**Kick-off: servo motor for rental robot cells**

Our customer rents out robot cells to machining and welding shops. The cells come back dirty and worn, and go out again within days. The customer needs a flange-mounted brushless AC servo motor with a parking brake and built-in position feedback. We plan for 3,000 a year.

**Ratings**
- 12 N m continuous at stall, 10 N m at 3,000 rpm and 36 N m peak, from a 400 V class drive.
- The brake holds 12 N m with the power off and releases on 24 V.
- The shaft carries 650 N radially at the middle of its free end, and 180 N axially either way. Bearings should last 20,000 h at 3,000 rpm.
- The drive must know the rotor's angle at switch-on without moving the arm, and be warned before the winding overheats. Slow moves must be smooth.

**Existing interfaces**
- Seat for a 95 j6 pilot, with four M8 bolts on a 115 mm circle.
- Couplings for a plain 24 k6 shaft end, 50 mm long, with an M8 thread in its end.
- A six-pin M23 power cable, which arrives from the flange side, and a five-pin A-coded M12 cable with 24 V and an RS-485 pair.

**Room and mass**
- At most 400 mm behind the mounting face.
- At most 65 mm from the shaft axis on three sides and 115 mm on the fourth, without cable plugs.
- At most 15 kg, so that one fitter can lift it.

**Environment and service**
- Air up to 40 °C, metal dust and water jets: IP65.
- A fitter changes the motor in the cell with hand tools.
- At overhaul, bearings, brake and feedback are renewed with the winding left in place and no wire cut.

This is a premium product. Cost matters, but a cell standing idle costs the customer more than a better motor.

**Design reasoning**

### What the ratings ask for

At rated speed the shaft gives 10 N m × 314 rad/s = 3.1 kW. Copper loss is highest at 12 N m at stall; at 3,000 rpm it is lower, but iron loss comes on top. The hardest case for the shaft is 36 N m together with 650 N at mid-end, 25 mm before the mounting face.

I put the front bearing's centre 20 mm behind the face and the rear one's at 270 mm. The front bearing then carries 650 × 295 / 250 = 767 N and the rear one 117 N.

### Four choices that set the layout

| Choice | Taken | Alternative, and why it loses |
|---|---|---|
| Stack length | 120 mm | 80 mm needs 1.5 times the ampere-turns for the same torque, so 2.25 times the heat per mm of slot. It saves 40 mm of length that the brief doesn't need. |
| Brake | between stator and rear bearing | Behind the bearing, the 40 mm brake would push the encoder that much further out on an overhanging shaft. |
| Housing | casting | In an extrusion the lead duct would run the full length. It is open to the bore below and its roof is 56.5 mm from the axis, so it would cut open the stator's 100 mm seat. |
| Feedback signals | turned into RS-485 inside the motor | The encoder's cable has twelve cores; the signal socket has five pins. |

### Winding and magnets

There are 18 slots, six poles and nine coils of 36 turns, three coils in series a phase. With 2.5 mWb a pole and a factor of 0.96 for the staggered magnets, the line voltage at 1,000 rpm is 1.73 × 4.44 × 50 Hz × 108 × 0.0025 × 0.96 ≈ 100 V. That is about 300 V at 3,000 rpm, within a 400 V drive's reach. The torque constant is about 1.6 N m/A: 7.5 A at stall and 22.5 A at peak.

A phase has about 43 m of 1.0 mm² copper, or 1.06 Ω at 130 °C. Stall loss is 3 × 7.5² × 1.06 ≈ 180 W.

Cogging repeats every 20°. The magnets stand in four rows, each turned 5° on, so the rows' pulls largely cancel and the stator needs no skew. The gap between the 59 mm rotor band and the 60 mm bore is 0.5 mm.

### Getting heat and torque into the housing

The stack is shrunk into bare metal, which also earths it. The fit is 0.120 to 0.175 mm tight. Aluminium outgrows steel by 100 mm × 117 K × 9.5 × 10⁻⁶ = 0.111 mm by 137 °C, so the loosest fit keeps 0.009 mm. A 4 mm pin in the stack's keyway backs it up: 36 N m / 50 mm = 720 N, or 57 MPa in shear.

Thirteen cross ribs at 15 mm pitch add cooling surface between four spines.

### Shaft, bearings and growth

The most stressed section is the 23.4 mm relief at the shaft end's shoulder. It sees 13 MPa in bending and 14 MPa in torsion, 28 MPa combined, which is little for C45.

The 6206 front bearing is clamped and takes thrust both ways. Its clamp ring is held by M3 screws, whose heads stay 4 mm off the coil ends. The housing outgrows the shaft between the bearings by 250 mm × 80 K × 10 × 10⁻⁶ = 0.2 mm, so the 6004 at the rear slides against a wave spring of 90 N. An O-ring in its seat stops its outer ring creeping round.

Thrust toward the shaft end adds to the spring: 180 + 90 = 270 N. The fits take up most of the front bearing's play, so its equivalent load is 0.56 × 767 + 2.0 × 270 ≈ 970 N. Its rolling life is (19.5 / 0.97)³ ≈ 8,100 million turns, or about 45,000 h. The smaller 6006, with 13.3 kN at 940 N, would last only about 15,700 h.

### Parking brake

Six springs of 115 N press a disc of 29 mm mean radius between two faces: 690 × 0.35 × 0.029 × 2 = 14 N m. The 43 mm bore lets the 42 mm rear bearing through, so brake and rear shield go on as one unit.

### Knowing the angle, and the wires

The bought optical encoder has 1,024 sine/cosine periods and a commutation track that gives the rotor's angle at switch-on. Its spring tether stops rotation but gives sideways and along the shaft. Three 150 °C thermistors on the coil ends report through the board.

Phase, brake and thermistor leads run in a duct over the brake and through a split grommet. Phase and brake leads end in keyed connectors on the shield's floor. The angled M23 socket faces the flange, and its earth pin makes contact first.

### Pieces, materials and processes

| Piece | Material | Process and what it asks |
|---|---|---|
| Ribbed housing | A356 | Gravity die cast round a sand core. On a steel core, 1.5° of draft would leave up to 3.1 mm a side more to bore away along the 120 mm stator seat. |
| Front flange, rear shield | A356 | Gravity die cast, then turned; 1.5° draft and 1 mm of stock |
| Rear cover | A380 | Die cast; thin, pulled along one axis |
| Stator and rotor sheets | M400-50A | Stamped in carbide dies: 1.44 million a year |
| Shaft | C45 | Turned, seal track hardened, fits ground |
| Balancing plates | 6061-T6 | Turned |
| Bearing clamp ring | S355 | Laser cut; flat, so no tool |
| Slot liners, wedges | PET laminate | Die cut and bent hot; sawn from U-strip |
| Gasket | NBR | Die cut |
| Grommet | silicone | Moulded; two equal halves from one mould |
| Rating label | PET | Die cut |
| Feedback board | FR4 | Etched and soldered; 125 °C connectors |

Bearings, brake, encoder, magnets, seals, sockets, fasteners and the hot-surface sign are bought.

### Building it, and opening it again

1. Wind and impregnate the stator, then drop it into the housing at 150 °C, before any seal or bearing is near.
2. Build and balance the rotor. Press the flange with its clamped bearing onto the shaft, then fit circlip and seal.
3. Pass the rotor in from the front. Four M5 screws hold the flange from behind.
4. Fit the brake to the shield on the bench, close the grommet round the leads and bolt the shield on.
5. Fit connectors, power socket, encoder, board, signal socket and cover.

Overhaul runs backwards to step 2. The connectors unplug and pass the shield's open notch.

### Check against the brief

- **12 and 10 N m continuous:** to be tested. The winding gives the torque; shedding the heat in 40 °C air is unproven.
- **36 N m peak:** 22.5 A by calculation; to be tested.
- **Brake, 12 N m at 24 V:** missed. 14 N m is calculated, but at a friction of 0.30 only 12.0 N m is left, with nothing in hand for springs that slacken as the linings wear. An arm may hang on this brake, so springs must be worked out with which the supplier guarantees 12 N m with hot, worn linings; the coil must still lift them on 24 V, which may take more power. Holding and release are then to be tested.
- **Shaft loads:** met. Even if the sharp relief triples the 28 MPa, 84 MPa is far below the 250 MPa or so that C45 bears in rotating bending. The clamped front bearing takes the 180 N either way.
- **Bearings, 20,000 h:** rolling life met, even if the full radial load and full thrust toward the shaft end act all the time: 45,000 h at the front bearing. Grease life in a hot motor is to be tested, and before release the supplier must work it out for the bearings' measured temperature; under 20,000 h, another grease is needed.
- **Angle at switch-on:** met by the commutation track, once its offset to the magnets has been measured and stored.
- **Overheat warning:** given by the thermistors; their lag at peak current is to be tested.
- **Smooth slow moves:** to be tested.
- **Interfaces:** met: 95 j6 pilot, four 10 mm holes on 115 mm for the M8 bolts, 24 k6 shaft end 50 mm long with M8 thread, six-pin M23 facing the flange, five-pin A-coded M12.
- **Room:** met: 350 mm behind the face, 57.5 mm on three sides, 102.7 mm over the power socket.
- **15 kg:** estimated at 13.4 kg (stator iron 3.2, copper 1.2, castings 3.6, brake 1.1, rotor 3.7, rest 0.6); to be weighed.
- **IP65:** to be tested. O-rings are squeezed 23 % and the gasket 20 %.
- **Hand tools:** met with a ring spanner from the side, if its ring is under 21 mm across. The ribs bar a straight driver from behind.
- **Overhaul:** met; winding and wires stay whole.
- **Cost:** not costed.

Weak spots that stay open:

- The stator fit allows the sheets' rim only 0.02 mm, so the die must be proved on the first sheets.
- The tightest fit puts up to 72 GPa × 0.175 / 100 = 126 MPa into the housing wall, taking the stack as rigid. The casting's yield strength must be held above that. A356 as cast falls short, so the housing needs a T6 heat treatment.
- Some shrinkage is expected in the thick metal beside the housing's duct, about 212 mm behind the face and clear of the seats. The first castings get sectioned there.
- The stator pin's hole runs through the housing wall, and only the press fit closes it. Sealant must go over the pin's outer end.
- The shield may reach about 100 °C, which is near NBR's limit. The gasket is renewed at each overhaul, but must last until then, so it has to change to FKM. Metal that hot burns a hand, and a cover would keep the heat in. So a hot-surface sign sits on the roof of the housing's duct, in front of the power plug that a fitter has to undo, and the instructions give a cooling time, to be measured, before he takes hold.

The model that follows still has the 115 N brake springs and the NBR gasket, and lacks the T6 treatment and the pin's sealant. Please don't release it for production until they have been put right.

design.py (build123d, millimetres) builds the pieces and their assembly, and ends with product, the parts list, where each made piece names the folder of its shop programs. Its other words: bodies: what moves as one, the first standing still; joins: how the copies of a body hold; joints: a tree, each at 0 in the pose drawn; after: joints that move first; stops: copies that meet at the end of a range; springs: their two ends; cables: drawn only; order: each copy with the way it comes from, and how far; show: about six seconds of the product at work; stands: false if it is held, hung or bolted down; mounted: what a wall, door or bench holds; part_of: the larger machine; in_place: wound, tied or threaded where it sits; yearly: how many are made in a year; spec: the ratings, loads, sizes and flows of such a product; drives: what moves each axis; tools: tool points with their payload; tolerances: datums, sizes and fits that matter, by piece. Part 1 of 3:

FILE: design.py
"""Brushless AC servo motor, 115 mm frame: 12 N m, 3000 rpm, 400 V class, 24 V parking brake, sine/cosine encoder and feedback board.

Pieces are drawn about the motor's axis: z is the depth behind the mounting face and y points to the sockets.
"""

import functools
import math

from build123d import *


# Fits and castings
STOCK = 1  # on each cast face that is machined
DRAFT = 1.5
LEAD = 0.5  # lead-in chamfers
EDGE_BREAK = 0.3  # on the castings' cut edges that a hand meets
SLIP, EASY_SLIP = 0.04, 0.1  # come off a spigot's diameter: for the brake, and for the cover
REGISTER_SLIP = 0.01  # flange and shield carry the bearings: their spigots are h6 in H7 seats, and centre the rotor in the stator
BEARING_GRIP, SEAT_GRIP = 0.01, 0.01  # k5 journals, and the front bearing's M7 seat: together they take 0.015 of its C3 play of 0.013 to 0.028
HUB_GRIP = 0.04
PLATE_GRIP, PLATE_BAND = 0.05, (-0.01, 0.01)  # comes off an aluminium bore as well, so that the widest bore still grips at 140 C
KEY_GRIP, DOWEL_GRIP = 0.03, 0.02  # P9 keyway, and dowel holes reamed under size
STATOR_GRIP, STATOR_SEAT = 0.1, (-0.035, 0)  # shrink fit in an M7 seat
STATOR_RIM = (0.02, 0.04)  # limits of the sheets' rim on top of that grip, from a new die to a worn one: the widest seat still grips at 140 C, when the thermistors trip
PLASTIC_GRIP = 0.04
CORD, GROOVE_W, GROOVE_DEEP = 1.5, 2, 1.15  # O-rings and their grooves: 23 % of squeeze
FLANGE_RING, COVER_RING, FOOT_RING, SIGNAL_RING, CREEP_RING = 79, 93.5, 20, 14, 41.5  # the O-rings' bores; all go in greased
GASKET_T, GASKET_GAP = 1.5, 1.2  # free, and squeezed until the shield meets the housing's feet
CLEARANCE = {3: 3.4, 4: 4.5, 5: 5.5}
PITCH = {3: 0.5, 4: 0.7, 5: 0.8, 8: 1.25, 16: 1.5}
DOWEL_D, DOWEL_L, DOWEL_IN = 4, 12, 6
DOWEL_PLAY = 0.1

# Front flange: IEC 60072 face with a 95 j6 pilot and four holes for M8 bolts on 115
FRAME = 115
AXIS_HEIGHT = FRAME / 2
FLANGE_T, FLANGE_CLIP, FLANGE_BLEND = 11, 7, 3
BOLT_CIRCLE, BOLT_HOLE = 115, 10
PILOT_D, PILOT_H = 95, 2.8
RECESS_D, RECESS_Z = 87, 2
SEAL_D, SEAL_W, SEAL_Z = 47, 7, 2.3  # DIN 3760: its seat is 0.3 deeper than it is wide
THROAT_D = 43  # behind the seal
FRONT_BEARING, FRONT_BEARING_Z = (30, 62, 16), 12  # 6206: bore, outside, width
FRONT_BEARING_END = FRONT_BEARING_Z + FRONT_BEARING[2]
CLAMP_BORE, CLAMP_T, CLAMP_NIP = 55, 3, 0.15  # the outer ring stands proud of the hub by the nip: drawn down, the clamp ring presses it with 3 kN, hot or cold
CLAMP_R, CLAMP_SCREWS, CLAMP_TAP, CLAMP_DRILL = 35.25, [0, 90, 180, 270], 8.5, 10.5  # M3, whose heads stay 4 off the coil ends
FRONT_HUB_D, FRONT_HUB_Z = 79, FRONT_BEARING_END - CLAMP_NIP
FRONT_SPIGOT_D, FRONT_SPIGOT_Z, FRONT_ORING_Z = 82, 20, 15
FRONT_WEB = 4  # closes the cast hub under its riser, and is drilled out
FRONT_SCREW_X, FRONT_SCREW_Y, FRONT_TAP, FRONT_DRILL = 52, 27, 8.7, 10  # from behind, into blind holes with flat bottoms
FRONT_SCREWS = [(x * FRONT_SCREW_X, y * FRONT_SCREW_Y) for x, y in ((1, 1), (-1, 1), (-1, -1), (1, -1))]
FRONT_DOWEL = (0, -51)

# Ribbed housing
HOUSING_Z = FLANGE_T
COLLAR_W, COLLAR_Z = 54, 18
LUG_W, LUG_Z = 66, 19.5  # the collars at the sides are the lugs for the flange's screws; a hex key works in the 31 between their heads and the first rib
HEAD_ROOM, HEAD_ROOM_X, HEAD_ROOM_Y = 6, 47.3, 19.5  # the milled seat of a screw's head: its length, floor and inner end
SPANNER_ROOM_D, RELIEF_Z = 21, 22  # round each M8 mounting bolt, for its washer and a ring spanner
SPINE_W, SPINE_DRAFT, SPINE_FOOT = 42, 3, 1.6
NECK_D, NECK_Z, SHOULDER_D, SHOULDER_Z, BARREL_D, BARREL_Z = 92, 30, 105, 35.5, 110, 53  # the neck stands 11.5 off the mounting bolts' axes
SPINE_PROUD = 0.3  # over the collars and the end wall
BAR_LOW = 30  # spines, collars and duct start inside the bore
RIB_FIRST, RIB_PITCH, RIB_COUNT = 60, 15, 13
RIB_ROOT, RIB_DRAFT, RIB_FOOT, RIB_EDGE = 5.2, 3, 2, 2.5
RIB_TOP, RIB_CORNER, RIB_RISE, RIB_BLEND = 56.8, 49.5, 5, 6  # a rib's edge rises from the spine to its clipped corner
END_WALL_Z, END_CLIP = 254, 10
SHIELD_Z = 270
FEET_D, FEET_FROM = 114, 36  # four feet round the shield's bolts stand above the gasket's seat
DUCT_W, DUCT_TOP, DUCT_Z, DUCT_WALL = 38, 62, 85, 4
DUCT_INSIDE, DUCT_LEDGE = 28, 1.5  # it is hollow only behind the stack, so that the stator's seat is a closed ring; the grommet stops on a ledge in its roof
NECK_BORE = 84
COIL_ROOM_D, BRAKE_ROOM_D = 98, 102
REAR_SPIGOT_D, REAR_SPIGOT_L = 104, 12
REAR_SEAT_Z = SHIELD_Z - REAR_SPIGOT_L - 1
REAR_BOLT, REAR_TAP, REAR_DRILL = 43.5, 11.5, 13
REAR_BOLTS = [(x * REAR_BOLT, y * REAR_BOLT) for x, y in ((1, 1), (-1, 1), (-1, -1), (1, -1))]
REAR_DOWEL = (29, -50)
STATOR_PIN_Z, STATOR_PIN_L, STATOR_PIN_OUT = 170, 8, 1.3  # stands in the stack's keyway
LABEL_W, LABEL_L, LABEL_T, LABEL_Z = 30, 69, 0.2, 49
SIGN_SIDE, SIGN_Z = 25, 120  # the hot-surface sign, on the duct's roof

# Stator: 18 slots, 6 poles, nine coils of 36 turns of 2 x 0.8 wire in star
STATOR_D, STATOR_BORE = 100, 60
SHEET, SHEETS, STACK_Z = 0.5, 240, 60
STACK = SHEET * SHEETS
STACK_END = STACK_Z + STACK
SLOTS, TOOTH_W, MOUTH_W, SLOT_IN, SLOT_OUT = 18, 5.4, 2.5, 31, 43.5
SLOT_PITCH = 360 / SLOTS
SLOT_CENTRE = (SLOT_OUT + TOOTH_W / 2) / (1 + math.sin(math.radians(SLOT_PITCH / 2)))  # of the slot's round bottom
NOTCH_W, NOTCH_DEEP = 4.2, 1.5  # keyway in the rim
LINER_T, LINER_OUT, LINER_PLAY = 0.25, 2.5, 0.02
WEDGE_T, WEDGE_TOP, WEDGE_BEND = 0.35, 35, 0.4  # a U inside the liner, whose legs lap it by 3.4: the way from wire to iron is 4 long
COIL_SPAN = 3 * SLOT_PITCH
COIL_KNEE, COIL_END, COIL_W = 10, 22, 5.3
COIL_OUTER, COIL_INNER = 43.8, 35.2  # an end turn spirals inward, so that equal coils nest
COILS = [50 + 2 * SLOT_PITCH * k for k in range(SLOTS // 2)]  # phases U, V, W in turn
THERMISTOR = (3, 6, 2)

END_D, END_L, END_CHAMFER = 24, 50, 0.8
END_THREAD, END_TAP, END_DRILL, END_SINK = 8, 19, 25, 12
SHAFT_CLIP = dict(groove=28.6, slot=1.6, t=1.5, lug=5, b=3.5, wide=4, gap=4.2)  # DIN 471 30 x 1.5
HUB_CLIP = dict(groove=23.9, slot=1.3, t=1.2, lug=4.4, b=3, wide=4, gap=3.6)  # DIN 471 25 x 1.2
COLLAR_D, CORE_BORE, WAIST_D, HUB_BORE, STUB_D = 37, 34, 30, 25, 12
TRACK_D = 29.97  # h11 under the seal, so that the front bearing passes without scoring it
SHAFT_END = 296
RELIEF_W, RELIEF_DEEP = 2, 0.3
STUB_THREAD, STUB_TAP, STUB_DRILL, STUB_SINK = 5, 14, 17, 7
CORE_KEY_W, CORE_KEY_L, CORE_KEY_IN, CORE_KEY_OUT = 5, 56, 3, 2.3  # DIN 6885 A 5 x 5 x 56
CORE_KEYS = [STACK_Z + STACK / 4, STACK_END - STACK / 4]
KEY_W, KEY_H, KEY_L, KEY_IN, KEY_OUT = 8, 7, 20, 4, 3.3  # DIN 6885 A 8 x 7 x 20

# Rotor
CORE_D = 52
PLATE_D, PLATE_T = 57, 5
POLES, ROWS, ROW_TURN = 6, 4, 5  # the rows are staggered against cogging
POLE_PITCH = 360 / POLES
SHEET_TURNS = [ROW_TURN * row + POLE_PITCH * poles for row, poles in enumerate((0, 3, 2, 1))]  # each row's sheets sit on the keys by another of their four keyways; the empty ones balance each other
NIB_W, NIB_H = 4.4, 0.8  # ribs on the sheets, between which the magnets lie with 0.07 a side
MAGNET_D, MAGNET_ARC, MAGNET_GAP, GLUE = 58, 50, 0.2, 0.05
BAND_D = 59  # leaves 0.5 of running gap

# Brake: six springs of 115 N on a disc of 29 mean radius, friction 0.35, two faces: 14 N m
BRAKE_D, BRAKE_L, BRAKE_BORE = 84, 40, 43  # it slides over the rear bearing
BRAKE_BACK = SHIELD_Z - REAR_SPIGOT_L
BRAKE_Z = BRAKE_BACK - BRAKE_L
BRAKE_PLATE, BRAKE_DISC, BRAKE_ARMATURE, BRAKE_GAP = 4, 5, 5, 0.2
BRAKE_POLE = BRAKE_PLATE + BRAKE_DISC + BRAKE_ARMATURE + BRAKE_GAP
DISC_D, LINING_BORE, LINING_PROUD, HUB_D, HUB_L = 66, 50, 0.5, 36, 24
SPLINE_ROOT, SPLINE_TIP, SPLINE_TEETH, SPLINE_L, SPLINE_PLAY = 43, 47, 16, 7.3, 0.04  # the disc floats on its hub
HUB_Z = BRAKE_Z + 1
KEY_Z = HUB_Z + HUB_L / 2
BRAKE_COIL = (55, 67, 17)  # bore, outside, length: it lifts the armature at 21.6 V and 130 C
BRAKE_PIN_R, BRAKE_PIN_D, BRAKE_SPRING_D, BRAKE_SPRING_L = 37.5, 7, 6, 14
BRAKE_PINS, BRAKE_SPRINGS, BRAKE_SCREWS = [0, 120, 240], range(30, 360, 60), [60, 180, 300]
BRAKE_SCREW_R, BRAKE_TAP, BRAKE_DOWEL = 37, 10, (0, -37)
BRAKE_LEAD_Z, BRAKE_LEAD_PINS = 30.5, (2, 3)
BRAKE_PILOT_D, BRAKE_PILOT_H = 56, 2.5

# Rear shield, from its joint face
SHIELD_PLATE, SHIELD_PLATE_T, SHIELD_CLIP = 111, 10, 8
SHIELD_W, SHIELD_L, SHIELD_NOOK = 107, 70, 7
SHIELD_BORE, SHIELD_FLOOR = 90, -3
SPOT_D, SPOT_DEEP = 10, 1
SHIELD_SEAT = SHIELD_FLOOR - SPOT_DEEP
REAR_BEARING, REAR_BEARING_Z = (20, 42, 12), 264  # 6004
REAR_BEARING_END = REAR_BEARING_Z + REAR_BEARING[2]
BEARING_FLOAT = 0.02  # the outer ring slides against the wave spring
CREEP_DEEP = 1.25  # an O-ring in the seat, squeezed 17 % cold and 15 % hot, keeps that ring centred and from creeping round
WAVE_OD, WAVE_ID, WAVE_T, WAVE_H, WAVE_PRESS = 41.6, 35.4, 0.55, 2.2, 0.15  # 3.5 high when free; drawn into the bearing and into its seat
REAR_HUB_D, REAR_HUB_Z, LIP_D = 62, 12, 35
REAR_WEB = 4  # closes the cast hub under its riser, and is drilled out
PAD_W, PAD_TOP, PAD_END, STEP_W, STEP_TOP, STEP_END = 37, 61, 39, 27, 56, 65
WAY_LOW, WAY_TOP, WAY_END, NOTCH_TOP = 38, 53, 37, 56.5  # the leads' way under the pad, and its notch in the spigot
WAY_DRAFT = 4  # where the way opens into the cup, and the die's halves shut on each other
POWER_Z, POWER_HOLE, SIGNAL_Z = 24, 18, 52
FOOT_TAP, FOOT_DRILL = 5.8, 6.6  # blind, so that no water passes the power socket's screws
EARTH_R, EARTH_ANGLE, EARTH_BOSS_W, EARTH_Z = 38, 35, 9.5, 3
LUG_T, LOCK_WASHER = 0.8, (4.1, 7.6, 0.9)  # DIN 127 B
SPACER_R, SPACER_L, SPACER_AF, SPACER_THREAD, SPACERS = 38, 50, 5.5, 6, [0, 120, 240]
TETHER_R, TETHER_TAP, TETHER_DRILL = 27.3, 7, 9

# Rear cover, from its joint face
COVER_Z = SHIELD_Z + SHIELD_L
COVER_W, COVER_T, COVER_H, COVER_WALL, DOME_D = 104, 4, 10, 3, 90
COVER_SPIGOT_D, COVER_SPIGOT_L, COVER_ORING_Z = 96, 6, -2.5
COVER_SCREWS = [(x * 46, y * 26) for x, y in ((1, 1), (-1, 1), (-1, -1), (1, -1))]
COVER_TAP, COVER_DRILL = 10, 12.5
PRY_W, PRY_DEEP, PRY_H, PRY_X = 10, 5, 1.5, 22  # two notches under the rim, for a blade

# Encoder and board
ENCODER_D, ENCODER_L, ENCODER_NOSE_D, ENCODER_NOSE_L, ENCODER_HUB_D, ENCODER_WEB = 46, 30, 26, 4, 16, 4
ENCODER_Z = SHIELD_Z + REAR_HUB_Z
TETHER_T, TETHER_LIFT, TETHER_FOOT = 0.3, 1, 7  # its feet are cranked, so that it gives along the axis too
TETHER_FRAME, TETHER_WINDOW, TETHER_BAR = (48, 45.6), (34, 29), 6.5
LEAF_W, LEAF_L, LEAF_X = 1.2, 14, 15  # a pair of leaves gives sideways at 73 N/mm: 0.05 of run-out and play puts 4 N on the encoder's bearings
BOARD_D, BOARD_T, BOARD_HOLE, BOARD_NOTCH_W, BOARD_NOTCH_R = 86, 1.6, 3.2, 20, 32
BOARD_Z = SHIELD_Z + SHIELD_SEAT + SPACER_L
HEADER_PITCH, HEADER_END, HEADER_H, PLUG_H = 2, 3, 5.6, 8  # Harwin Datamate L-Tek
HEADERS = {"Link": (5, 1, -4, 24, 0), "Thermistor": (2, 1, 9, 24, 0), "Encoder": (6, 2, -15, 0, 90)}  # ways in a row, rows, x, y, turn

# Wire-to-wire couplers on the shield's floor: stator and brake end in their headers, the power socket's leads in their plugs
COUPLER_PITCH, COUPLER_W, COUPLER_LEG, COUPLER_H, COUPLER_DEEP, COUPLER_GRIP, COUPLER_WALL = 5, 7, 14, 14, 8, 5, 0.8
COUPLER_R, BRACKET_T, BRACKET_L = 37, 2, 9.5
COUPLERS = {"Phase": (3, 210, 1), "Brake": (2, 330, -1)}  # ways, angle, and the way round in which the leads arrive

# Power socket: M23 x 1 angled receptacle, six pins, 25 mm flange with holes on 19.8
FOOT_W, FOOT_T, FOOT_HOLES = 25, 3, 19.8
SWIVEL_D, SWIVEL_H, ELBOW_D, HEAD_D, HEAD_H, HEAD_L = 24.5, 10, 23, 25, 28.5, 22
NOSE_D, NOSE_L, NOSE_BORE, LINING_D = 23, 39, 20.6, 18
CREST_W, CREST_H, CREST_L = 10, 13.2, 18
SWIVEL_BORE, SWIVEL_DEEP = 20.8, 5
LINING_KEYS, LINING_KEY_H = [(0, 4), (144, 2.4)], 1.2  # angle and width: the plug enters one way only
PIN_D, PIN_R, PIN_FRONT, PIN_BACK, INSERT_FRONT = 2, 6.1, 36, 14, 25
EARTH_PIN_LEAD = 2  # the earth pin makes first and breaks last
PINS = [(0, 0), *((-PIN_R * math.cos(math.radians(72 * k)), PIN_R * math.sin(math.radians(72 * k))) for k in range(5))]

# Signal socket: M12 A, five pins, M16 x 1.5 panel thread
SIGNAL_THREAD, SIGNAL_TAIL, SIGNAL_HEX, SIGNAL_HEX_H, SIGNAL_NOSE = 16, 9, 19, 4, 14
SIGNAL_PINS = [(0, 0), (1.8, 1.8), (-1.8, 1.8), (-1.8, -1.8), (1.8, -1.8)]  # IEC 61076-2-101: pin 5, then pins 1 to 4
SIGNAL_CUP, SIGNAL_BORE, SIGNAL_KEY = 12, 8.6, 1.5
SIGNAL_NECK, SIGNAL_SEAT, SIGNAL_MOUTH = 3, 16.5, 17.6  # its O-ring goes on the neck first, 17.2 across, and a 60 degree cone leads it into the seat

# Leads and their grommet
PHASE_LEAD_D, BRAKE_LEAD_D, SENSOR_LEAD_D = 2.2, 1.5, 1.3
PHASE_PINS = (4, 5, 1)
LEAD_Y, PHASE_X, BRAKE_X, SENSOR_X = 48, (-3.5, -7, -10.5), (0, 3.5), (7.5, 10.5)  # one row, in the joint of the grommet's halves
HARNESS_R, LEAD_BEND = 43.2, 7.5
GROMMET_EASE, GROMMET_WALL, GROMMET_WEB, GROMMET_STEP = 0.2, 2, 4, 2

UP = (Align.CENTER, Align.CENTER, Align.MIN)
DOWN = (Align.CENTER, Align.CENTER, Align.MAX)


def polar(r, angle):
    return r * math.cos(math.radians(angle)), r * math.sin(math.radians(angle))


def slope(angle):
    return math.tan(math.radians(angle))


def corners(side):
    return [(x * side / 2, y * side / 2) for x, y in ((1, 1), (-1, 1), (-1, -1), (1, -1))]


def section(*points):
    """Half section about z through (radius, z) points; a third number rounds that corner."""
    with BuildSketch() as half:
        with BuildLine():
            Polyline(*[p[:2] for p in points], close=True)
        make_face()
        for p in points:
            if len(p) > 2:
                fillet(half.vertices().sort_by_distance(p[:2])[0], p[2])
    return Plane.XZ * half.sketch


def clipped_square(side, clip, blend):
    with BuildSketch() as outline:
        Rectangle(side, side)
        chamfer(outline.vertices(), clip)
        fillet(outline.vertices(), blend)
    return outline.sketch


def nooked_square(side, nook):
    """The outline of shield and cover, open at the corners for the shield's bolts."""
    with BuildSketch() as outline:
        Rectangle(side, side)
        with Locations(*corners(2 * (REAR_BOLT - nook) + side / 2)):
            RectangleRounded(side / 2, side / 2, nook, mode=Mode.SUBTRACT)
        fillet([v for v in outline.vertices() if max(abs(v.X), abs(v.Y)) > side / 2 - 0.01], 4)
    return outline.sketch


def tapped_hole(d, tap, drill, point=20):
    """A blind tapped hole from z = 0 down, with its drill's point."""
    core = (d - PITCH[d]) / 2
    with BuildPart() as hole:
        revolve(section((0, 0), (d / 2, 0), (d / 2, -tap), (core, -tap), (core, -drill), (0, -drill - core * slope(point))), Axis.Z)
    return hole.part


def plain_hole(d, deep):
    """A blind hole from z = 0 down, with its drill's point."""
    with BuildPart() as hole:
        revolve(section((0, 0), (d / 2, 0), (d / 2, -deep), (0, -deep - d / 2 * slope(20))), Axis.Z)
    return hole.part


def spigot_groove(d, slip, z):
    """The corners of an O-ring groove in a spigot, toward +z."""
    r = (d - slip) / 2
    return (r, z - GROOVE_W / 2), (d / 2 - GROOVE_DEEP, z - GROOVE_W / 2), (d / 2 - GROOVE_DEEP, z + GROOVE_W / 2), (r, z + GROOVE_W / 2)


def rims(part, axis, level):
    """The outlines of the flat faces that lie square to an axis at one level."""
    return [face.outer_wire() for face in part.faces().filter_by(axis).filter_by_position(axis, level - 0.01, level + 0.01)]


def rim_edges(part, axis, *levels):
    return [edge for level in levels for rim in rims(part, axis, level) for edge in rim.edges()]


# Front flange

FLANGE_FRONT = [(PILOT_D / 2 - 0.4, -PILOT_H), (PILOT_D / 2, 0.4 - PILOT_H), (PILOT_D / 2, 0)]
FRONT_SPIGOT_R = (FRONT_SPIGOT_D - REGISTER_SLIP) / 2
FLANGE_BACK = [(FRONT_SPIGOT_R, FLANGE_T), *spigot_groove(FRONT_SPIGOT_D, REGISTER_SLIP, FRONT_ORING_Z), (FRONT_SPIGOT_R, FRONT_SPIGOT_Z - LEAD),
               (FRONT_SPIGOT_R - LEAD, FRONT_SPIGOT_Z), (FRONT_HUB_D / 2, FRONT_SPIGOT_Z), (FRONT_HUB_D / 2, FRONT_HUB_Z - LEAD), (FRONT_HUB_D / 2 - LEAD, FRONT_HUB_Z)]
SEAL_SEAT = [(SEAL_D / 2 + 0.3, RECESS_Z), (SEAL_D / 2, RECESS_Z + 0.9), (SEAL_D / 2, SEAL_Z + SEAL_W), (THROAT_D / 2, SEAL_Z + SEAL_W)]
SEAT_R = (FRONT_BEARING[1] - SEAT_GRIP) / 2
FRONT_SEAT = [(THROAT_D / 2, FRONT_BEARING_Z), (SEAT_R, FRONT_BEARING_Z), (SEAT_R, FRONT_HUB_Z - LEAD), (SEAT_R + LEAD, FRONT_HUB_Z)]


@functools.cache
def flange_room():
    """What the front half of the die leaves free: the recess, which stays as cast, and the cored throat."""
    throat, web = THROAT_D / 2 - STOCK, FRONT_HUB_Z + STOCK - FRONT_WEB
    with BuildPart() as room:
        revolve(section((0, -PILOT_H - STOCK), (RECESS_D / 2 + 0.2, -PILOT_H - STOCK), (RECESS_D / 2 - 0.9, RECESS_Z, 1.5), (throat + 0.5, RECESS_Z), (throat - 0.5, web, 2), (0, web)), Axis.Z)
    return room.part


@functools.cache
def flange_casting():
    pilot, spigot, hub = PILOT_D / 2 + STOCK, FRONT_SPIGOT_D / 2 + STOCK, FRONT_HUB_D / 2 + STOCK
    with BuildPart() as casting:
        extrude(Plane.XY.offset(-STOCK) * clipped_square(FRAME, FLANGE_CLIP, FLANGE_BLEND), FLANGE_T + 2 * STOCK, taper=DRAFT)
        revolve(section((0, -PILOT_H - STOCK), (pilot, -PILOT_H - STOCK), (pilot + 0.2, -STOCK, 1), (pilot + 3, -STOCK), (pilot + 3, FLANGE_T + STOCK), (spigot + 0.4, FLANGE_T + STOCK, 1.5),
                        (spigot, FRONT_SPIGOT_Z + STOCK), (hub, FRONT_HUB_Z + STOCK), (0, FRONT_HUB_Z + STOCK)), Axis.Z)
        add(flange_room(), mode=Mode.SUBTRACT)
    return casting.part


def make_front_flange():
    with BuildPart() as flange:
        add(flange_casting())
        revolve(section((0, -PILOT_H), *FLANGE_FRONT, (FRAME, 0), (FRAME, FLANGE_T), *FLANGE_BACK, (0, FRONT_HUB_Z)), Axis.Z, mode=Mode.INTERSECT)
        revolve(section((0, RECESS_Z), *SEAL_SEAT, *FRONT_SEAT, (0, FRONT_HUB_Z)), Axis.Z, mode=Mode.SUBTRACT)
        with PolarLocations(BOLT_CIRCLE / 2, 4, 45):
            Hole(BOLT_HOLE / 2)
        chamfer(rim_edges(flange, Axis.Z, 0, FLANGE_T), EDGE_BREAK)
        chamfer(flange.edges().filter_by(GeomType.CIRCLE).filter_by(lambda e: math.isclose(e.radius, BOLT_HOLE / 2)), EDGE_BREAK)
        chamfer(flange.faces().sort_by(Axis.Z)[0].inner_wires()[0].edges(), EDGE_BREAK)
        with Locations(*[(*p, FLANGE_T) for p in FRONT_SCREWS]):
            add(tapped_hole(5, FRONT_TAP, FRONT_DRILL, point=0), mode=Mode.SUBTRACT)
        with Locations(*[(*polar(CLAMP_R, a), FRONT_HUB_Z) for a in CLAMP_SCREWS]):
            add(tapped_hole(3, CLAMP_TAP, CLAMP_DRILL), mode=Mode.SUBTRACT)
        with Locations((*FRONT_DOWEL, FLANGE_T)):
            add(plain_hole(DOWEL_D - DOWEL_GRIP, DOWEL_IN + 1), mode=Mode.SUBTRACT)
    return flange.part


def make_bearing_clamp_ring():
    with BuildPart() as ring:
        with BuildSketch():
            Circle(FRONT_HUB_D / 2)
            Circle(CLAMP_BORE / 2, mode=Mode.SUBTRACT)
            with Locations(*[polar(CLAMP_R, a) for a in CLAMP_SCREWS]):
                Circle(CLEARANCE[3] / 2, mode=Mode.SUBTRACT)
        extrude(amount=CLAMP_T)
    return ring.part


# Ribbed housing

def housing_rib():
    """One rib across one corner, about z = 0."""
    root, tip = BARREL_D / 2, FRAME * 0.7
    half = RIB_ROOT / 2 - (tip - root) * slope(RIB_DRAFT)
    start = RIB_TOP - RIB_CORNER * slope(RIB_RISE)
    with BuildPart() as rib:
        with BuildSketch() as outline:
            Polygon((0, 0), (start, 0), (RIB_TOP, RIB_CORNER), (RIB_CORNER, RIB_TOP), (0, start), align=None)
            fillet([v for v in outline.vertices() if v.X > 1 and v.Y > 1], RIB_BLEND)
        extrude(amount=RIB_EDGE + 0.2, both=True)
        fillet([e for e in rib.edges() if min(e.center().X, e.center().Y) > 1 and abs(e.center().Z) > 1], RIB_EDGE)
        Cylinder(root + RIB_FOOT + 0.3, RIB_PITCH)
        revolve(section((root - 2, -RIB_ROOT), (root, -RIB_ROOT), (root, -RIB_ROOT / 2, RIB_FOOT), (tip, -half), (tip, half), (root, RIB_ROOT / 2, RIB_FOOT), (root, RIB_ROOT),
                        (root - 2, RIB_ROOT)).rotate(Axis.Z, 20), Axis.Z, 50, mode=Mode.INTERSECT)
    return rib.part


def bar_profile(width, top, edge):
    """A spine, collar or duct in section, drafted toward its top."""
    foot = width / 2 + (top - BAR_LOW) * slope(SPINE_DRAFT)
    with BuildSketch() as profile:
        Polygon((foot, BAR_LOW), (width / 2, top), (-width / 2, top), (-foot, BAR_LOW), align=None)
        fillet(profile.vertices().group_by(Axis.Y)[-1], edge)
    return profile.sketch


def housing_bar(width, top, start, end, edge, lean):
    """lean: how far the bar's ends draw in."""
    with BuildPart() as bar:
        extrude(Plane.XY.offset(start) * bar_profile(width, top, edge), end - start)
        with BuildSketch(Plane.YZ):
            Polygon((BAR_LOW, start), (top + 1, start + lean[0]), (top + 1, end - lean[1]), (BAR_LOW, end), align=None)
        extrude(amount=width, both=True, mode=Mode.INTERSECT)
    return bar.part


def barrel_profile():
    with BuildSketch() as profile:
        Circle(BARREL_D / 2)
        with PolarLocations(0, 4):
            add(bar_profile(SPINE_W, FRAME / 2, 0.8))
        fillet([v for v in profile.vertices() if math.isclose(math.hypot(v.X, v.Y), BARREL_D / 2, abs_tol=0.01)], SPINE_FOOT)
    return profile.sketch


@functools.cache
def housing_skin():
    front, back = HOUSING_Z - STOCK, SHIELD_Z + STOCK
    rib = housing_rib()
    with BuildPart() as skin:
        revolve(section((0, front), (NECK_D / 2, front), (NECK_D / 2, NECK_Z, 3), (SHOULDER_D / 2, SHOULDER_Z, 3), (SHOULDER_D / 2, BARREL_Z - 4, 3), (BARREL_D / 2, BARREL_Z, 2),
                        (BARREL_D / 2, END_WALL_Z - 1, RIB_FOOT), (FRAME * 0.7, END_WALL_Z + 0.4), (FRAME * 0.7, back), (0, back)), Axis.Z)
        extrude(clipped_square(FRAME - 2 * SPINE_PROUD, END_CLIP, RIB_BLEND), back, mode=Mode.INTERSECT)
        with PolarLocations(0, 4):
            add(housing_bar(SPINE_W, FRAME / 2, front, back, 0.8, (0, 0)))
        with PolarLocations(0, 2):
            add(housing_bar(COLLAR_W, FRAME / 2 - SPINE_PROUD, front, COLLAR_Z + 1, 0.8, (0, 1)))
        with PolarLocations(0, 2, 90):
            add(housing_bar(LUG_W, FRAME / 2 - SPINE_PROUD, front, LUG_Z + STOCK + 1, 0.8, (0, 1)))
        extrude(Plane.XY.offset(RIB_FIRST) * barrel_profile(), back - RIB_FIRST)
        add(housing_bar(DUCT_W - 0.6, DUCT_TOP, DUCT_Z - 2, back, 1.2, (2.4, 0)))
        with Locations(*[(0, 0, RIB_FIRST + RIB_PITCH * k) for k in range(RIB_COUNT)]), PolarLocations(0, 4):
            add(rib)
    return skin.part


@functools.cache
def housing_room():
    """What the sand core leaves free."""
    front, back, seat, room_r = HOUSING_Z - STOCK, SHIELD_Z + STOCK, FRONT_SPIGOT_D / 2 - STOCK, COIL_ROOM_D / 2
    with BuildPart() as room:
        revolve(section((0, front), (seat, front), (seat, FRONT_SPIGOT_Z), (NECK_BORE / 2, FRONT_SPIGOT_Z + 2, 2), (NECK_BORE / 2, NECK_Z + 2, 2), (room_r, SHOULDER_Z + 2, 2), (room_r, STACK_END + 1),
                        (BRAKE_ROOM_D / 2, STACK_END + 8), (BRAKE_ROOM_D / 2, back), (0, back)), Axis.Z)
        for start, roof in ((STACK_END + 10, DUCT_TOP - DUCT_WALL - DUCT_LEDGE), (BRAKE_BACK, DUCT_TOP - DUCT_WALL)):
            with BuildSketch(Plane.XY.offset(start)):
                with Locations((0, roof)):
                    RectangleRounded(DUCT_INSIDE, 20, 2, align=(Align.CENTER, Align.MAX))
            extrude(amount=back - start)
    return room.part


def between_feet(ease=0):
    """The part of the rear face that the gasket may take."""
    with BuildSketch() as seat:
        Circle(FEET_D / 2 - ease)
        with PolarLocations(0, 2, 0, 180):
            Rectangle(2 * FRAME, 2 * (FEET_FROM - ease))
    return seat.sketch


def head_room():
    """The pocket for one flange screw's head, about z = 0."""
    with BuildPart() as pocket:
        with BuildSketch(Plane.YZ.offset(HEAD_ROOM_X)):
            with Locations((HEAD_ROOM_Y, 0)):
                SlotOverall(LUG_W / 2 + HEAD_ROOM - HEAD_ROOM_Y, HEAD_ROOM, align=(Align.MIN, Align.CENTER))
        extrude(amount=FRAME / 2)
    return pocket.part


def round_seat(housing):
    """The open edges of the gasket's seat, from foot to foot."""
    return [edge for edge in rim_edges(housing, Axis.Z, SHIELD_Z - GASKET_GAP) if min(abs(edge.center().X), abs(edge.center().Y)) < FEET_FROM - 1]


def make_ribbed_housing():
    seat = SHIELD_Z - GASKET_GAP
    with BuildPart() as housing:
        add(housing_skin())
        add(housing_room(), mode=Mode.SUBTRACT)
        split(bisect_by=Plane.XY.offset(HOUSING_Z))
        split(bisect_by=Plane.XY.offset(SHIELD_Z), keep=Keep.BOTTOM)
        extrude(Plane.XY.offset(seat) * between_feet(), GASKET_GAP, mode=Mode.SUBTRACT)
        revolve(section((0, HOUSING_Z), (FRONT_SPIGOT_D / 2 + LEAD, HOUSING_Z), (FRONT_SPIGOT_D / 2, HOUSING_Z + LEAD), (FRONT_SPIGOT_D / 2, NECK_Z), (0, NECK_Z)), Axis.Z, mode=Mode.SUBTRACT)
        revolve(section((0, STACK_Z), (STATOR_D / 2, STACK_Z), (STATOR_D / 2, REAR_SEAT_Z), (REAR_SPIGOT_D / 2, REAR_SEAT_Z), (REAR_SPIGOT_D / 2, seat - LEAD),
                        (REAR_SPIGOT_D / 2 + LEAD, seat), (0, seat)), Axis.Z, mode=Mode.SUBTRACT)
        with BuildSketch():
            with PolarLocations(BOLT_CIRCLE / 2, 4, 45):
                Circle(SPANNER_ROOM_D / 2)
            with Locations(*FRONT_SCREWS):
                Circle(CLEARANCE[5] / 2)
        extrude(amount=RELIEF_Z, mode=Mode.SUBTRACT)
        with Locations((0, 0, LUG_Z + HEAD_ROOM / 2)), PolarLocations(0, 2), Locations(Rot(0, 0, 0), Rot(0, 180, 0)):
            add(head_room(), mode=Mode.SUBTRACT)
        with Locations(Pos(*FRONT_DOWEL, HOUSING_Z) * Rot(180, 0, 0), (*REAR_DOWEL, SHIELD_Z)):
            add(plain_hole(DOWEL_D + DOWEL_PLAY, DOWEL_L - DOWEL_IN + 1), mode=Mode.SUBTRACT)
        with Locations(*[(*p, SHIELD_Z) for p in REAR_BOLTS]):
            add(tapped_hole(5, REAR_TAP, REAR_DRILL), mode=Mode.SUBTRACT)
        with Locations(Pos(0, 0, STATOR_PIN_Z) * Rot(90, 0, 0)):
            Cylinder((DOWEL_D - DOWEL_GRIP) / 2, FRAME, align=UP, mode=Mode.SUBTRACT)
        chamfer([*rim_edges(housing, Axis.Z, HOUSING_Z, SHIELD_Z), *round_seat(housing)], EDGE_BREAK)
    return housing.part


def make_rating_label():
    with BuildPart() as label:
        with BuildSketch():
            RectangleRounded(LABEL_W, LABEL_L, 2)
        extrude(amount=LABEL_T)
    return label.part


def make_hot_surface_sign():
    with BuildPart() as sign:
        with BuildSketch() as outline:
            Polygon((-SIGN_SIDE / 2, 0), (SIGN_SIDE / 2, 0), (0, SIGN_SIDE / 2 * slope(60)), align=None)
            fillet(outline.vertices(), 1.5)
        extrude(amount=LABEL_T)
    return sign.part


# Stator

def slot_half(u, inset=0):
    """Half the width of a slot between parallel teeth, at the distance u from the axis."""
    return u * slope(SLOT_PITCH / 2) - (TOOTH_W / 2 + inset) / math.cos(math.radians(SLOT_PITCH / 2))


def slot_shape(start, inset):
    """A pear-shaped slot along +x from start outward, inset from the iron."""
    x, y = polar(SLOT_OUT - SLOT_CENTRE - inset, 90 + SLOT_PITCH / 2)
    left, right = (SLOT_CENTRE + x, y), (SLOT_CENTRE + x, -y)
    with BuildSketch() as slot:
        with BuildLine():
            Polyline(left, (start, slot_half(start, inset)), (start, -slot_half(start, inset)), right)
            ThreePointArc(right, (SLOT_OUT - inset, 0), left)
        make_face()
    return slot.sketch


def stator_slot():
    with BuildSketch() as slot:
        add(slot_shape(SLOT_IN, 0))
        with Locations((STATOR_BORE / 2, 0)):
            Rectangle(4, MOUTH_W)
    return slot.sketch


def stator_notch():
    with BuildSketch() as notch:
        with Locations((0, -STATOR_D / 2)):
            RectangleRounded(NOTCH_W, 2 * NOTCH_DEEP, 0.3)
    return notch.sketch


def make_stator_lamination():
    with BuildPart() as lamination:
        with BuildSketch():
            Circle((STATOR_D + STATOR_GRIP) / 2)
            Circle(STATOR_BORE / 2, mode=Mode.SUBTRACT)
            with PolarLocations(0, SLOTS, SLOT_PITCH / 2):
                add(stator_slot(), mode=Mode.SUBTRACT)
            add(stator_notch(), mode=Mode.SUBTRACT)
        extrude(amount=SHEET)
    return lamination.part


LINER_IN = SLOT_IN + LINER_PLAY  # the liner runs down to the tooth tips
LINED = LINER_T + 2 * LINER_PLAY
COIL_IN = LINER_IN + WEDGE_T + LINER_PLAY


def make_slot_liner():
    with BuildPart() as liner:
        with BuildSketch():
            add(slot_shape(LINER_IN, LINER_PLAY))
            add(slot_shape(SLOT_IN, LINER_PLAY + LINER_T), mode=Mode.SUBTRACT)
        extrude(amount=STACK / 2 + LINER_OUT, both=True)
    return liner.part


def wedge_face(depth):
    """The part of a lined slot that lies so deep inside the wedge's outer face."""
    with BuildSketch() as face:
        add(slot_shape(LINER_IN + depth, LINED + depth))
        fillet(face.vertices().group_by(Axis.X)[0], WEDGE_BEND + WEDGE_T - depth)
    return face.sketch


def wedge_profile():
    with BuildSketch() as profile:
        add(wedge_face(0))
        add(wedge_face(WEDGE_T), mode=Mode.SUBTRACT)
        Rectangle(2 * WEDGE_TOP, SLOT_OUT, mode=Mode.INTERSECT)
    return profile.sketch


def make_slot_wedge():
    with BuildPart() as wedge:
        extrude(wedge_profile(), STACK / 2 + LINER_OUT, both=True)
    return wedge.part


def end_turn_at(angle):
    """The middle of an end turn, so many degrees on from the slot where it starts."""
    return polar(COIL_OUTER + (COIL_INNER - COIL_OUTER) * angle / COIL_SPAN, angle)


def coil_knee():
    """The bundle's section where it turns out of the slot."""
    back, side = (COIL_W - 1) / 2, 3.2
    with BuildSketch() as knee:
        with BuildLine():
            Polyline((0.3, side), (-back, side), (-back, -side), (0.3, -side))
            ThreePointArc((0.3, -side), (back, 0), (0.3, side))
        make_face()
    return knee.sketch


def coil_side():
    """The bundle's section in the slot, inside liner and wedge."""
    with BuildSketch() as side:
        add(slot_shape(WEDGE_TOP + LINER_PLAY, LINED))
        add(wedge_face(WEDGE_T + LINER_PLAY))
    return side.sketch


def make_coil():
    # one solid for all its turns and for the aramid tape that parts its ends from the other phases and from the housing
    straight = STACK / 2 + LINER_OUT + 0.5
    with BuildPart() as coil:
        for angle in (0, COIL_SPAN):
            side = slot_shape(COIL_IN + WEDGE_BEND, LINED - LINER_PLAY).rotate(Axis.Z, angle)
            extrude(coil_side().rotate(Axis.Z, angle), straight, dir=(0, 0, 1))
            with BuildSketch(Plane.XY.offset(STACK / 2 + COIL_KNEE)) as knee:
                with Locations(Pos(*end_turn_at(angle)) * Rot(0, 0, angle + 12)):
                    add(coil_knee())
            loft([Pos(0, 0, straight) * side, knee.sketch], ruled=True)
        with BuildSketch(Plane.XY.offset(STACK / 2 + COIL_KNEE)):
            SlotArc(Edge.make_three_point_arc(*[end_turn_at(a) for a in (-3, COIL_SPAN / 2, COIL_SPAN + 4)]), COIL_W)
        extrude(amount=COIL_END - COIL_KNEE)
        fillet(coil.edges().group_by(Axis.Z)[-1], 1.8)
        mirror(about=Plane.XY)
    return coil.part


def make_thermistor():
    with BuildPart() as bead:
        Box(*THERMISTOR, align=UP)
        fillet(bead.edges().group_by(Axis.Z)[-1], 0.8)
    return bead.part


# Shaft and rotor

CORE_SEAT_Z, CORE_SEAT_END = STACK_Z - PLATE_T, STACK_END + PLATE_T + 1
# from the front: diameter, from, to
JOURNALS = [(END_D + BEARING_GRIP, -END_L, 0), (FRONT_BEARING[0] + BEARING_GRIP, 0, FRONT_BEARING_END), (COLLAR_D, FRONT_BEARING_END, CORE_SEAT_Z),
            (CORE_BORE + HUB_GRIP, CORE_SEAT_Z, CORE_SEAT_END), (WAIST_D, CORE_SEAT_END, HUB_Z), (HUB_BORE - 0.02, HUB_Z, REAR_BEARING_Z),
            (REAR_BEARING[0] + BEARING_GRIP, REAR_BEARING_Z, REAR_BEARING_END + 1), (STUB_D - 0.02, REAR_BEARING_END + 1, SHAFT_END)]
# grooves: floor diameter, from, width
FRONT_GROOVES = [(END_D - 2 * RELIEF_DEEP, -RELIEF_W, RELIEF_W), (SHAFT_CLIP["groove"], FRONT_BEARING_Z - SHAFT_CLIP["slot"], SHAFT_CLIP["slot"]),
                 (FRONT_BEARING[0] - 2 * RELIEF_DEEP, FRONT_BEARING_END - RELIEF_W, RELIEF_W)]
REAR_GROOVES = [(CORE_BORE - 2 * RELIEF_DEEP, CORE_SEAT_Z, RELIEF_W), (HUB_CLIP["groove"], HUB_Z + HUB_L, HUB_CLIP["slot"]), (REAR_BEARING[0] - 2 * RELIEF_DEEP, REAR_BEARING_Z, RELIEF_W)]
SEAL_TRACK = (TRACK_D, 0, FRONT_GROOVES[1][1])


def shaft_outline():
    """The corners of the turned shaft from front to back, every free edge chamfered."""
    points = []
    for k, (d, start, end) in enumerate(JOURNALS):
        r, edge = d / 2, END_CHAMFER if k == 0 else LEAD
        points += [(r - edge, start), (r, start + edge)] if k <= 2 else [(r, start)]
        points += [(r, end - edge), (r - edge, end)] if k >= 2 else [(r, end)]
    return points


def make_shaft():
    with BuildPart() as shaft:
        revolve(section((0, -END_L), *shaft_outline(), (0, SHAFT_END)), Axis.Z)
        for d, z, width in (SEAL_TRACK, *FRONT_GROOVES, *REAR_GROOVES):
            revolve(section((d / 2, z), (COLLAR_D, z), (COLLAR_D, z + width), (d / 2, z + width)), Axis.Z, mode=Mode.SUBTRACT)
        for face, thread, tap, drill, sink in ((Pos(0, 0, -END_L) * Rot(180, 0, 0), END_THREAD, END_TAP, END_DRILL, END_SINK), (Pos(0, 0, SHAFT_END), STUB_THREAD, STUB_TAP, STUB_DRILL, STUB_SINK)):
            with Locations(face):
                add(tapped_hole(thread, tap, drill), mode=Mode.SUBTRACT)
                Cone(0, sink / 2, sink / 2 / slope(30), align=DOWN, mode=Mode.SUBTRACT)
        with BuildSketch(Plane.XZ.offset(KEY_IN - HUB_BORE / 2)):
            with Locations((0, KEY_Z)):
                SlotOverall(KEY_L, KEY_W - KEY_GRIP, rotation=90)
        extrude(amount=-KEY_H, mode=Mode.SUBTRACT)
        with BuildSketch(Plane.XZ.offset(CORE_KEY_IN - CORE_BORE / 2)):
            with Locations(*[(0, z) for z in CORE_KEYS]):
                SlotOverall(CORE_KEY_L, CORE_KEY_W - KEY_GRIP, rotation=90)
        extrude(amount=-CORE_KEY_W, mode=Mode.SUBTRACT)
    return shaft.part


def make_rotor_lamination():
    with BuildPart() as lamination:
        with BuildSketch():
            Circle(CORE_D / 2)
            with PolarLocations(CORE_D / 2, POLES, (MAGNET_ARC + POLE_PITCH) / 2):
                RectangleRounded(2 * NIB_H, NIB_W, 0.3)
            Circle(CORE_BORE / 2, mode=Mode.SUBTRACT)
            with Locations(*[Rot(0, 0, -turn) * Pos(0, CORE_BORE / 2) for turn in SHEET_TURNS]):
                RectangleRounded(CORE_KEY_W + 0.04, 2 * CORE_KEY_OUT, 0.3, mode=Mode.SUBTRACT)
        extrude(amount=SHEET)
    return lamination.part


def make_balancing_plate():
    with BuildPart() as plate:
        Cylinder(PLATE_D / 2, PLATE_T, align=UP)
        Hole((CORE_BORE - PLATE_GRIP) / 2)
        chamfer(plate.edges().filter_by(GeomType.CIRCLE), LEAD)
    return plate.part


def make_magnet():
    inner, length = CORE_D / 2 + GLUE, STACK / ROWS - MAGNET_GAP
    with BuildPart() as magnet:
        revolve(section((inner, 0), (MAGNET_D / 2, 0), (MAGNET_D / 2, length), (inner, length)), Axis.Z, MAGNET_ARC)
    return magnet.part


def tube(bore, outside, length):
    with BuildPart() as ring:
        Cylinder(outside / 2, length, align=UP)
        Hole(bore / 2)
    return ring.part


def make_rotor_band():
    return tube(MAGNET_D + 0.04, BAND_D, STACK)


# Rear shield

REAR_SPIGOT_R = (REAR_SPIGOT_D - REGISTER_SLIP) / 2
SHIELD_FRONT = [(BRAKE_PILOT_D / 2 - SLIP / 2 - LEAD, -REAR_SPIGOT_L - BRAKE_PILOT_H), (BRAKE_PILOT_D / 2 - SLIP / 2, LEAD - REAR_SPIGOT_L - BRAKE_PILOT_H),
                (BRAKE_PILOT_D / 2 - SLIP / 2, -REAR_SPIGOT_L), (REAR_SPIGOT_R - LEAD, -REAR_SPIGOT_L), (REAR_SPIGOT_R, LEAD - REAR_SPIGOT_L), (REAR_SPIGOT_R, 0)]
SHIELD_NOSE = -REAR_SPIGOT_L - BRAKE_PILOT_H - STOCK  # as cast
WAVE_SEAT = REAR_BEARING_END + WAVE_H - SHIELD_Z
REAR_SEAT_R, CREEP_Z = (REAR_BEARING[1] + BEARING_FLOAT) / 2, REAR_BEARING_Z + REAR_BEARING[2] / 2 - SHIELD_Z
REAR_SEAT = [(REAR_SEAT_R + LEAD, -REAR_SPIGOT_L - BRAKE_PILOT_H), (REAR_SEAT_R, LEAD - REAR_SPIGOT_L - BRAKE_PILOT_H), (REAR_SEAT_R, WAVE_SEAT), (LIP_D / 2, WAVE_SEAT), (LIP_D / 2, REAR_HUB_Z)]
CREEP_GROOVE_D = REAR_BEARING[1] + 2 * CREEP_DEEP
COVER_SEAT = [(COVER_SPIGOT_D / 2, SHIELD_L - COVER_SPIGOT_L - LEAD), (COVER_SPIGOT_D / 2, SHIELD_L - LEAD), (COVER_SPIGOT_D / 2 + LEAD, SHIELD_L)]
SHIELD_SPOTS = [*(polar(BRAKE_SCREW_R, a) for a in BRAKE_SCREWS), *(polar(SPACER_R, a) for a in SPACERS)]


def coupler_length(ways):
    return COUPLER_PITCH * ways + 1


def coupler_screw(ways):
    """How far a header's screw stands from the middle of its ways."""
    return (coupler_length(ways) + BRACKET_T + BRACKET_L) / 2


def coupler_place(name):
    """On the shield's floor under the middle of a header's ways, with x toward its bracket."""
    ways, angle, way = COUPLERS[name]
    return Rot(0, 0, angle) * Pos(COUPLER_R, 0, SHIELD_FLOOR) * Rot(0, 0, 90 * way) * Pos(-BRACKET_L / 2, 0)


COUPLER_SCREWS = [(*(coupler_place(name) * Pos(coupler_screw(ways), 0)).position,)[:2] for name, (ways, *_) in COUPLERS.items()]


def shield_pad(width, top, end):
    """A socket's pad, which runs back from the joint face."""
    with BuildPart() as pad:
        with BuildSketch(Plane.XY.offset(-STOCK)):
            with Locations((0, top + STOCK + (end + STOCK) * slope(DRAFT))):
                RectangleRounded(width, 20, 2.5, align=(Align.CENTER, Align.MAX))
        extrude(amount=end + STOCK, taper=DRAFT)
    return pad.part

@functools.cache
def shield_skin():
    nose, face, pilot, spigot = SHIELD_NOSE, -REAR_SPIGOT_L - STOCK, BRAKE_PILOT_D / 2 + STOCK, REAR_SPIGOT_D / 2 + STOCK
    with BuildPart() as skin:
        extrude(Plane.XY.offset(-STOCK) * clipped_square(SHIELD_PLATE, SHIELD_CLIP, 4), SHIELD_PLATE_T + SPOT_DEEP + STOCK, taper=DRAFT)
        extrude(Plane.XY.offset(SHIELD_PLATE_T) * nooked_square(SHIELD_W, SHIELD_NOOK), SHIELD_L + STOCK - SHIELD_PLATE_T, taper=DRAFT)
        fillet(skin.faces().filter_by(Plane.XY).sort_by(Axis.Z)[1].inner_wires()[0].edges(), 1.5)
        add(shield_pad(PAD_W, PAD_TOP, PAD_END))
        add(shield_pad(STEP_W, STEP_TOP, STEP_END))
        revolve(section((0, nose), (pilot - 0.2, nose), (pilot, face, 1), (spigot - 0.2, face), (spigot + 0.3, -STOCK, 1.5), (spigot + 2, -STOCK), (spigot + 2, 0), (0, 0)), Axis.Z)
    return skin.part


@functools.cache
def shield_rear_room():
    """What the rear half of the die leaves free: the cup, and the core of the hub."""
    back, hub, web = SHIELD_L + STOCK, REAR_HUB_D / 2, SHIELD_NOSE + REAR_WEB
    with BuildPart() as room:
        revolve(section((0, web), (LIP_D / 2 - STOCK - 1, web, 2), (LIP_D / 2 - STOCK, REAR_HUB_Z + STOCK), (hub, REAR_HUB_Z + STOCK), (hub + 0.6, SHIELD_FLOOR, 1.5),
                        (SHIELD_BORE / 2, SHIELD_FLOOR, 2), (SHIELD_BORE / 2 + (back - SHIELD_FLOOR) * slope(DRAFT), back), (0, back)), Axis.Z)
        with BuildSketch(Plane.XY.offset(SHIELD_FLOOR)):
            with Locations(Rot(0, 0, EARTH_ANGLE) * Pos(EARTH_R, 0)):
                Rectangle(24, EARTH_BOSS_W)
        extrude(amount=EARTH_Z + SPOT_DEEP - SHIELD_FLOOR, taper=3, mode=Mode.SUBTRACT)
    return room.part


def way_section(top, z):
    """The leads' way at the depth z; behind the cup's floor its sides and its inner face lean further."""
    drafted = (z - SHIELD_NOSE) * slope(DRAFT)
    leaned = drafted + max(0, z - SHIELD_FLOOR) * (slope(WAY_DRAFT) - slope(DRAFT))
    with BuildSketch(Plane.XY.offset(z)) as way:
        with Locations((0, WAY_LOW + leaned)):
            RectangleRounded(DUCT_INSIDE - 2 * leaned, top - drafted - WAY_LOW - leaned, 2.5, align=(Align.CENTER, Align.MIN))
    return way.sketch


@functools.cache
def shield_front_room():
    """What the front half of the die leaves free: the leads' way."""
    with BuildPart() as room:
        loft([way_section(NOTCH_TOP, z) for z in (SHIELD_NOSE, SHIELD_FLOOR, -STOCK)], ruled=True)
        loft([way_section(WAY_TOP, z) for z in (-STOCK, WAY_END)])
        fillet(room.edges().group_by(Axis.Z)[-1], 1)
    return room.part


def round_step(shield):
    """The three open edges of the signal socket's pad."""
    return [edge for edge in rim_edges(shield, Axis.Y, STEP_TOP) if edge.center().Z > PAD_END + 1]


def make_rear_shield():
    top = Plane(origin=(0, PAD_TOP, POWER_Z), x_dir=(1, 0, 0), z_dir=(0, 1, 0))
    step = Plane(origin=(0, STEP_TOP, SIGNAL_Z), x_dir=(1, 0, 0), z_dir=(0, 1, 0))
    with BuildPart() as shield:
        add(shield_skin())
        add([shield_rear_room(), shield_front_room()], mode=Mode.SUBTRACT)
        revolve(section((0, SHIELD_FRONT[0][1]), *SHIELD_FRONT, (FRAME, 0), (FRAME, SHIELD_L), (0, SHIELD_L)), Axis.Z, mode=Mode.INTERSECT)
        revolve(section((0, REAR_SEAT[0][1]), *REAR_SEAT, (REAR_HUB_D / 2 + 1, REAR_HUB_Z), (REAR_HUB_D / 2 + 1, COVER_SEAT[0][1]), *COVER_SEAT, (0, SHIELD_L)), Axis.Z, mode=Mode.SUBTRACT)
        with Locations((0, 0, CREEP_Z)):
            Cylinder(CREEP_GROOVE_D / 2, GROOVE_W, mode=Mode.SUBTRACT)
        with Locations(top):
            Box(FRAME, FRAME, 5, align=UP, mode=Mode.SUBTRACT)
            Cylinder(POWER_HOLE / 2, 10, align=DOWN, mode=Mode.SUBTRACT)
            with Locations(*corners(FOOT_HOLES)):
                add(tapped_hole(3, FOOT_TAP, FOOT_DRILL), mode=Mode.SUBTRACT)
        with Locations((0, STEP_TOP, PAD_END)):
            Box(FRAME, 10, SHIELD_L, align=(Align.CENTER, Align.MIN, Align.MIN), mode=Mode.SUBTRACT)
        with Locations(step):
            CounterBoreHole(SIGNAL_THREAD / 2, SIGNAL_SEAT / 2, SIGNAL_NECK, 14)
            Cone(0, SIGNAL_MOUTH / 2, SIGNAL_MOUTH / 2 / slope(30), align=DOWN, mode=Mode.SUBTRACT)
        with Locations(*[(*p, SHIELD_SEAT) for p in SHIELD_SPOTS], (*polar(EARTH_R, EARTH_ANGLE), EARTH_Z), *[(*p, SHIELD_PLATE_T) for p in REAR_BOLTS]):
            Cylinder(SPOT_D / 2, 3, align=UP, mode=Mode.SUBTRACT)
        with BuildSketch(Plane.XY.offset(-REAR_SPIGOT_L)):
            with Locations(*REAR_BOLTS, *SHIELD_SPOTS[:3]):
                Circle(CLEARANCE[5] / 2)
            with Locations(*SHIELD_SPOTS[3:], *COUPLER_SCREWS):
                Circle(3 / 2)
            with Locations(polar(EARTH_R, EARTH_ANGLE)):
                Circle(4 / 2)
        extrude(amount=REAR_SPIGOT_L + SHIELD_PLATE_T, mode=Mode.SUBTRACT)
        with Locations((0, TETHER_R, REAR_HUB_Z), (0, -TETHER_R, REAR_HUB_Z)):
            add(tapped_hole(3, TETHER_TAP, TETHER_DRILL), mode=Mode.SUBTRACT)
        with Locations(*[(*p, SHIELD_L) for p in COVER_SCREWS]):
            add(tapped_hole(4, COVER_TAP, COVER_DRILL), mode=Mode.SUBTRACT)
        with Locations(Pos(*REAR_DOWEL) * Rot(180, 0, 0), Pos(*BRAKE_DOWEL, -REAR_SPIGOT_L) * Rot(180, 0, 0)):
            add(plain_hole(DOWEL_D - DOWEL_GRIP, DOWEL_IN + 1), mode=Mode.SUBTRACT)
        chamfer([*rim_edges(shield, Axis.Z, 0, SHIELD_L), *rim_edges(shield, Axis.Y, PAD_TOP), *round_step(shield)], EDGE_BREAK)
    return shield.part


def make_shield_gasket():
    """It goes on the shield first: snug on the spigot, and clocked by the dowel."""
    with BuildPart() as gasket:
        with BuildSketch():
            add(clipped_square(SHIELD_PLATE, SHIELD_CLIP, 4))
            with Locations((0, PAD_TOP)):
                RectangleRounded(PAD_W - 1, 20, 2.5, align=(Align.CENTER, Align.MAX))
            add(between_feet(1.4), mode=Mode.INTERSECT)  # room to bulge
            Circle(REAR_SPIGOT_R - 0.1, mode=Mode.SUBTRACT)
            with Locations(REAR_DOWEL):
                Circle(DOWEL_D / 2, mode=Mode.SUBTRACT)
            with Locations((0, DUCT_TOP - DUCT_WALL)):
                RectangleRounded(DUCT_INSIDE, 20, 2, align=(Align.CENTER, Align.MAX), mode=Mode.SUBTRACT)
        extrude(amount=GASKET_T)
    return gasket.part


def make_lead_grommet():
    """One of two halves that close round the leads and fill the notch between brake and shield: they grip the leads and keep the brake's dust from the encoder."""
    width, height = DUCT_INSIDE - 2 * GROMMET_EASE, 2 * (LEAD_Y - WAY_LOW)
    with BuildPart() as grommet:
        with BuildSketch():
            RectangleRounded(width, height, 2.5)
        extrude(amount=REAR_SPIGOT_L / 2)
        with BuildSketch(Plane.XY.offset(GROMMET_WEB / 2)):
            RectangleRounded(width - 2 * GROMMET_WALL, height - 2 * GROMMET_WALL, 0.5)
        extrude(amount=REAR_SPIGOT_L, mode=Mode.SUBTRACT)
        fillet(grommet.faces().filter_by(Plane.XY).sort_by(Axis.Z)[1].edges(), 0.45)
        for d, places in ((PHASE_LEAD_D, PHASE_X), (BRAKE_LEAD_D, BRAKE_X), (SENSOR_LEAD_D, SENSOR_X)):
            with Locations(*[(x, 0) for x in places]):
                Hole(d / 2)
        split(bisect_by=Plane.XZ)
        mirror(about=Plane.XY)
        with GridLocations(width - GROMMET_WALL, 0, 2, 1):  # a step in the joint locks the halves together
            Box(GROMMET_WALL, GROMMET_STEP, REAR_SPIGOT_L / 2, align=(Align.CENTER, Align.MIN, Align.MAX))
            Box(GROMMET_WALL, GROMMET_STEP, REAR_SPIGOT_L / 2, align=(Align.CENTER, Align.MAX, Align.MIN), mode=Mode.SUBTRACT)
    return grommet.part


# Rear cover

COVER_SPIGOT = [((COVER_SPIGOT_D - EASY_SLIP) / 2 - LEAD, -COVER_SPIGOT_L), ((COVER_SPIGOT_D - EASY_SLIP) / 2, LEAD - COVER_SPIGOT_L), *spigot_groove(COVER_SPIGOT_D, EASY_SLIP, COVER_ORING_Z),
                ((COVER_SPIGOT_D - EASY_SLIP) / 2, 0)]
COVER_STOCK = 0.5


def cover_room():
    rim, dome = -COVER_SPIGOT_L - COVER_STOCK, DOME_D / 2
    with BuildPart() as room:
        revolve(section((0, rim), (dome - 0.6, rim), (dome - 1.2, COVER_T - 2, 3), (dome - 3.6, COVER_H - COVER_WALL, 2), (0, COVER_H - COVER_WALL)), Axis.Z)
    return room.part


def pry_notches():
    with BuildPart() as notches:
        with BuildSketch(Plane.XY.offset(-COVER_STOCK)):
            with PolarLocations(0, 2), Locations((PRY_X, COVER_W / 2)):
                RectangleRounded(PRY_W, 2 * PRY_DEEP, 2)
        extrude(amount=PRY_H + COVER_STOCK, taper=10)
        fillet(notches.edges().group_by(Axis.Z)[-1], 0.8)
    return notches.part


@functools.cache
def cover_casting():
    rim, spigot, dome = -COVER_SPIGOT_L - COVER_STOCK, COVER_SPIGOT_D / 2 + COVER_STOCK, DOME_D / 2
    with BuildPart() as casting:
        extrude(Plane.XY.offset(-COVER_STOCK) * nooked_square(COVER_W, SHIELD_NOOK + 1.5), COVER_T + COVER_STOCK, taper=3)
        fillet(casting.edges().group_by(Axis.Z)[-1], 1)
        revolve(section((0, rim), (spigot - 0.2, rim), (spigot + 0.1, -COVER_STOCK, 0.8), (spigot + 2, -COVER_STOCK), (spigot + 2, COVER_T), (dome + 1.5, COVER_T, 1.5), (dome - 1.5, COVER_H, 4), (0, COVER_H)), Axis.Z)
        add([cover_room(), pry_notches()], mode=Mode.SUBTRACT)
    return casting.part
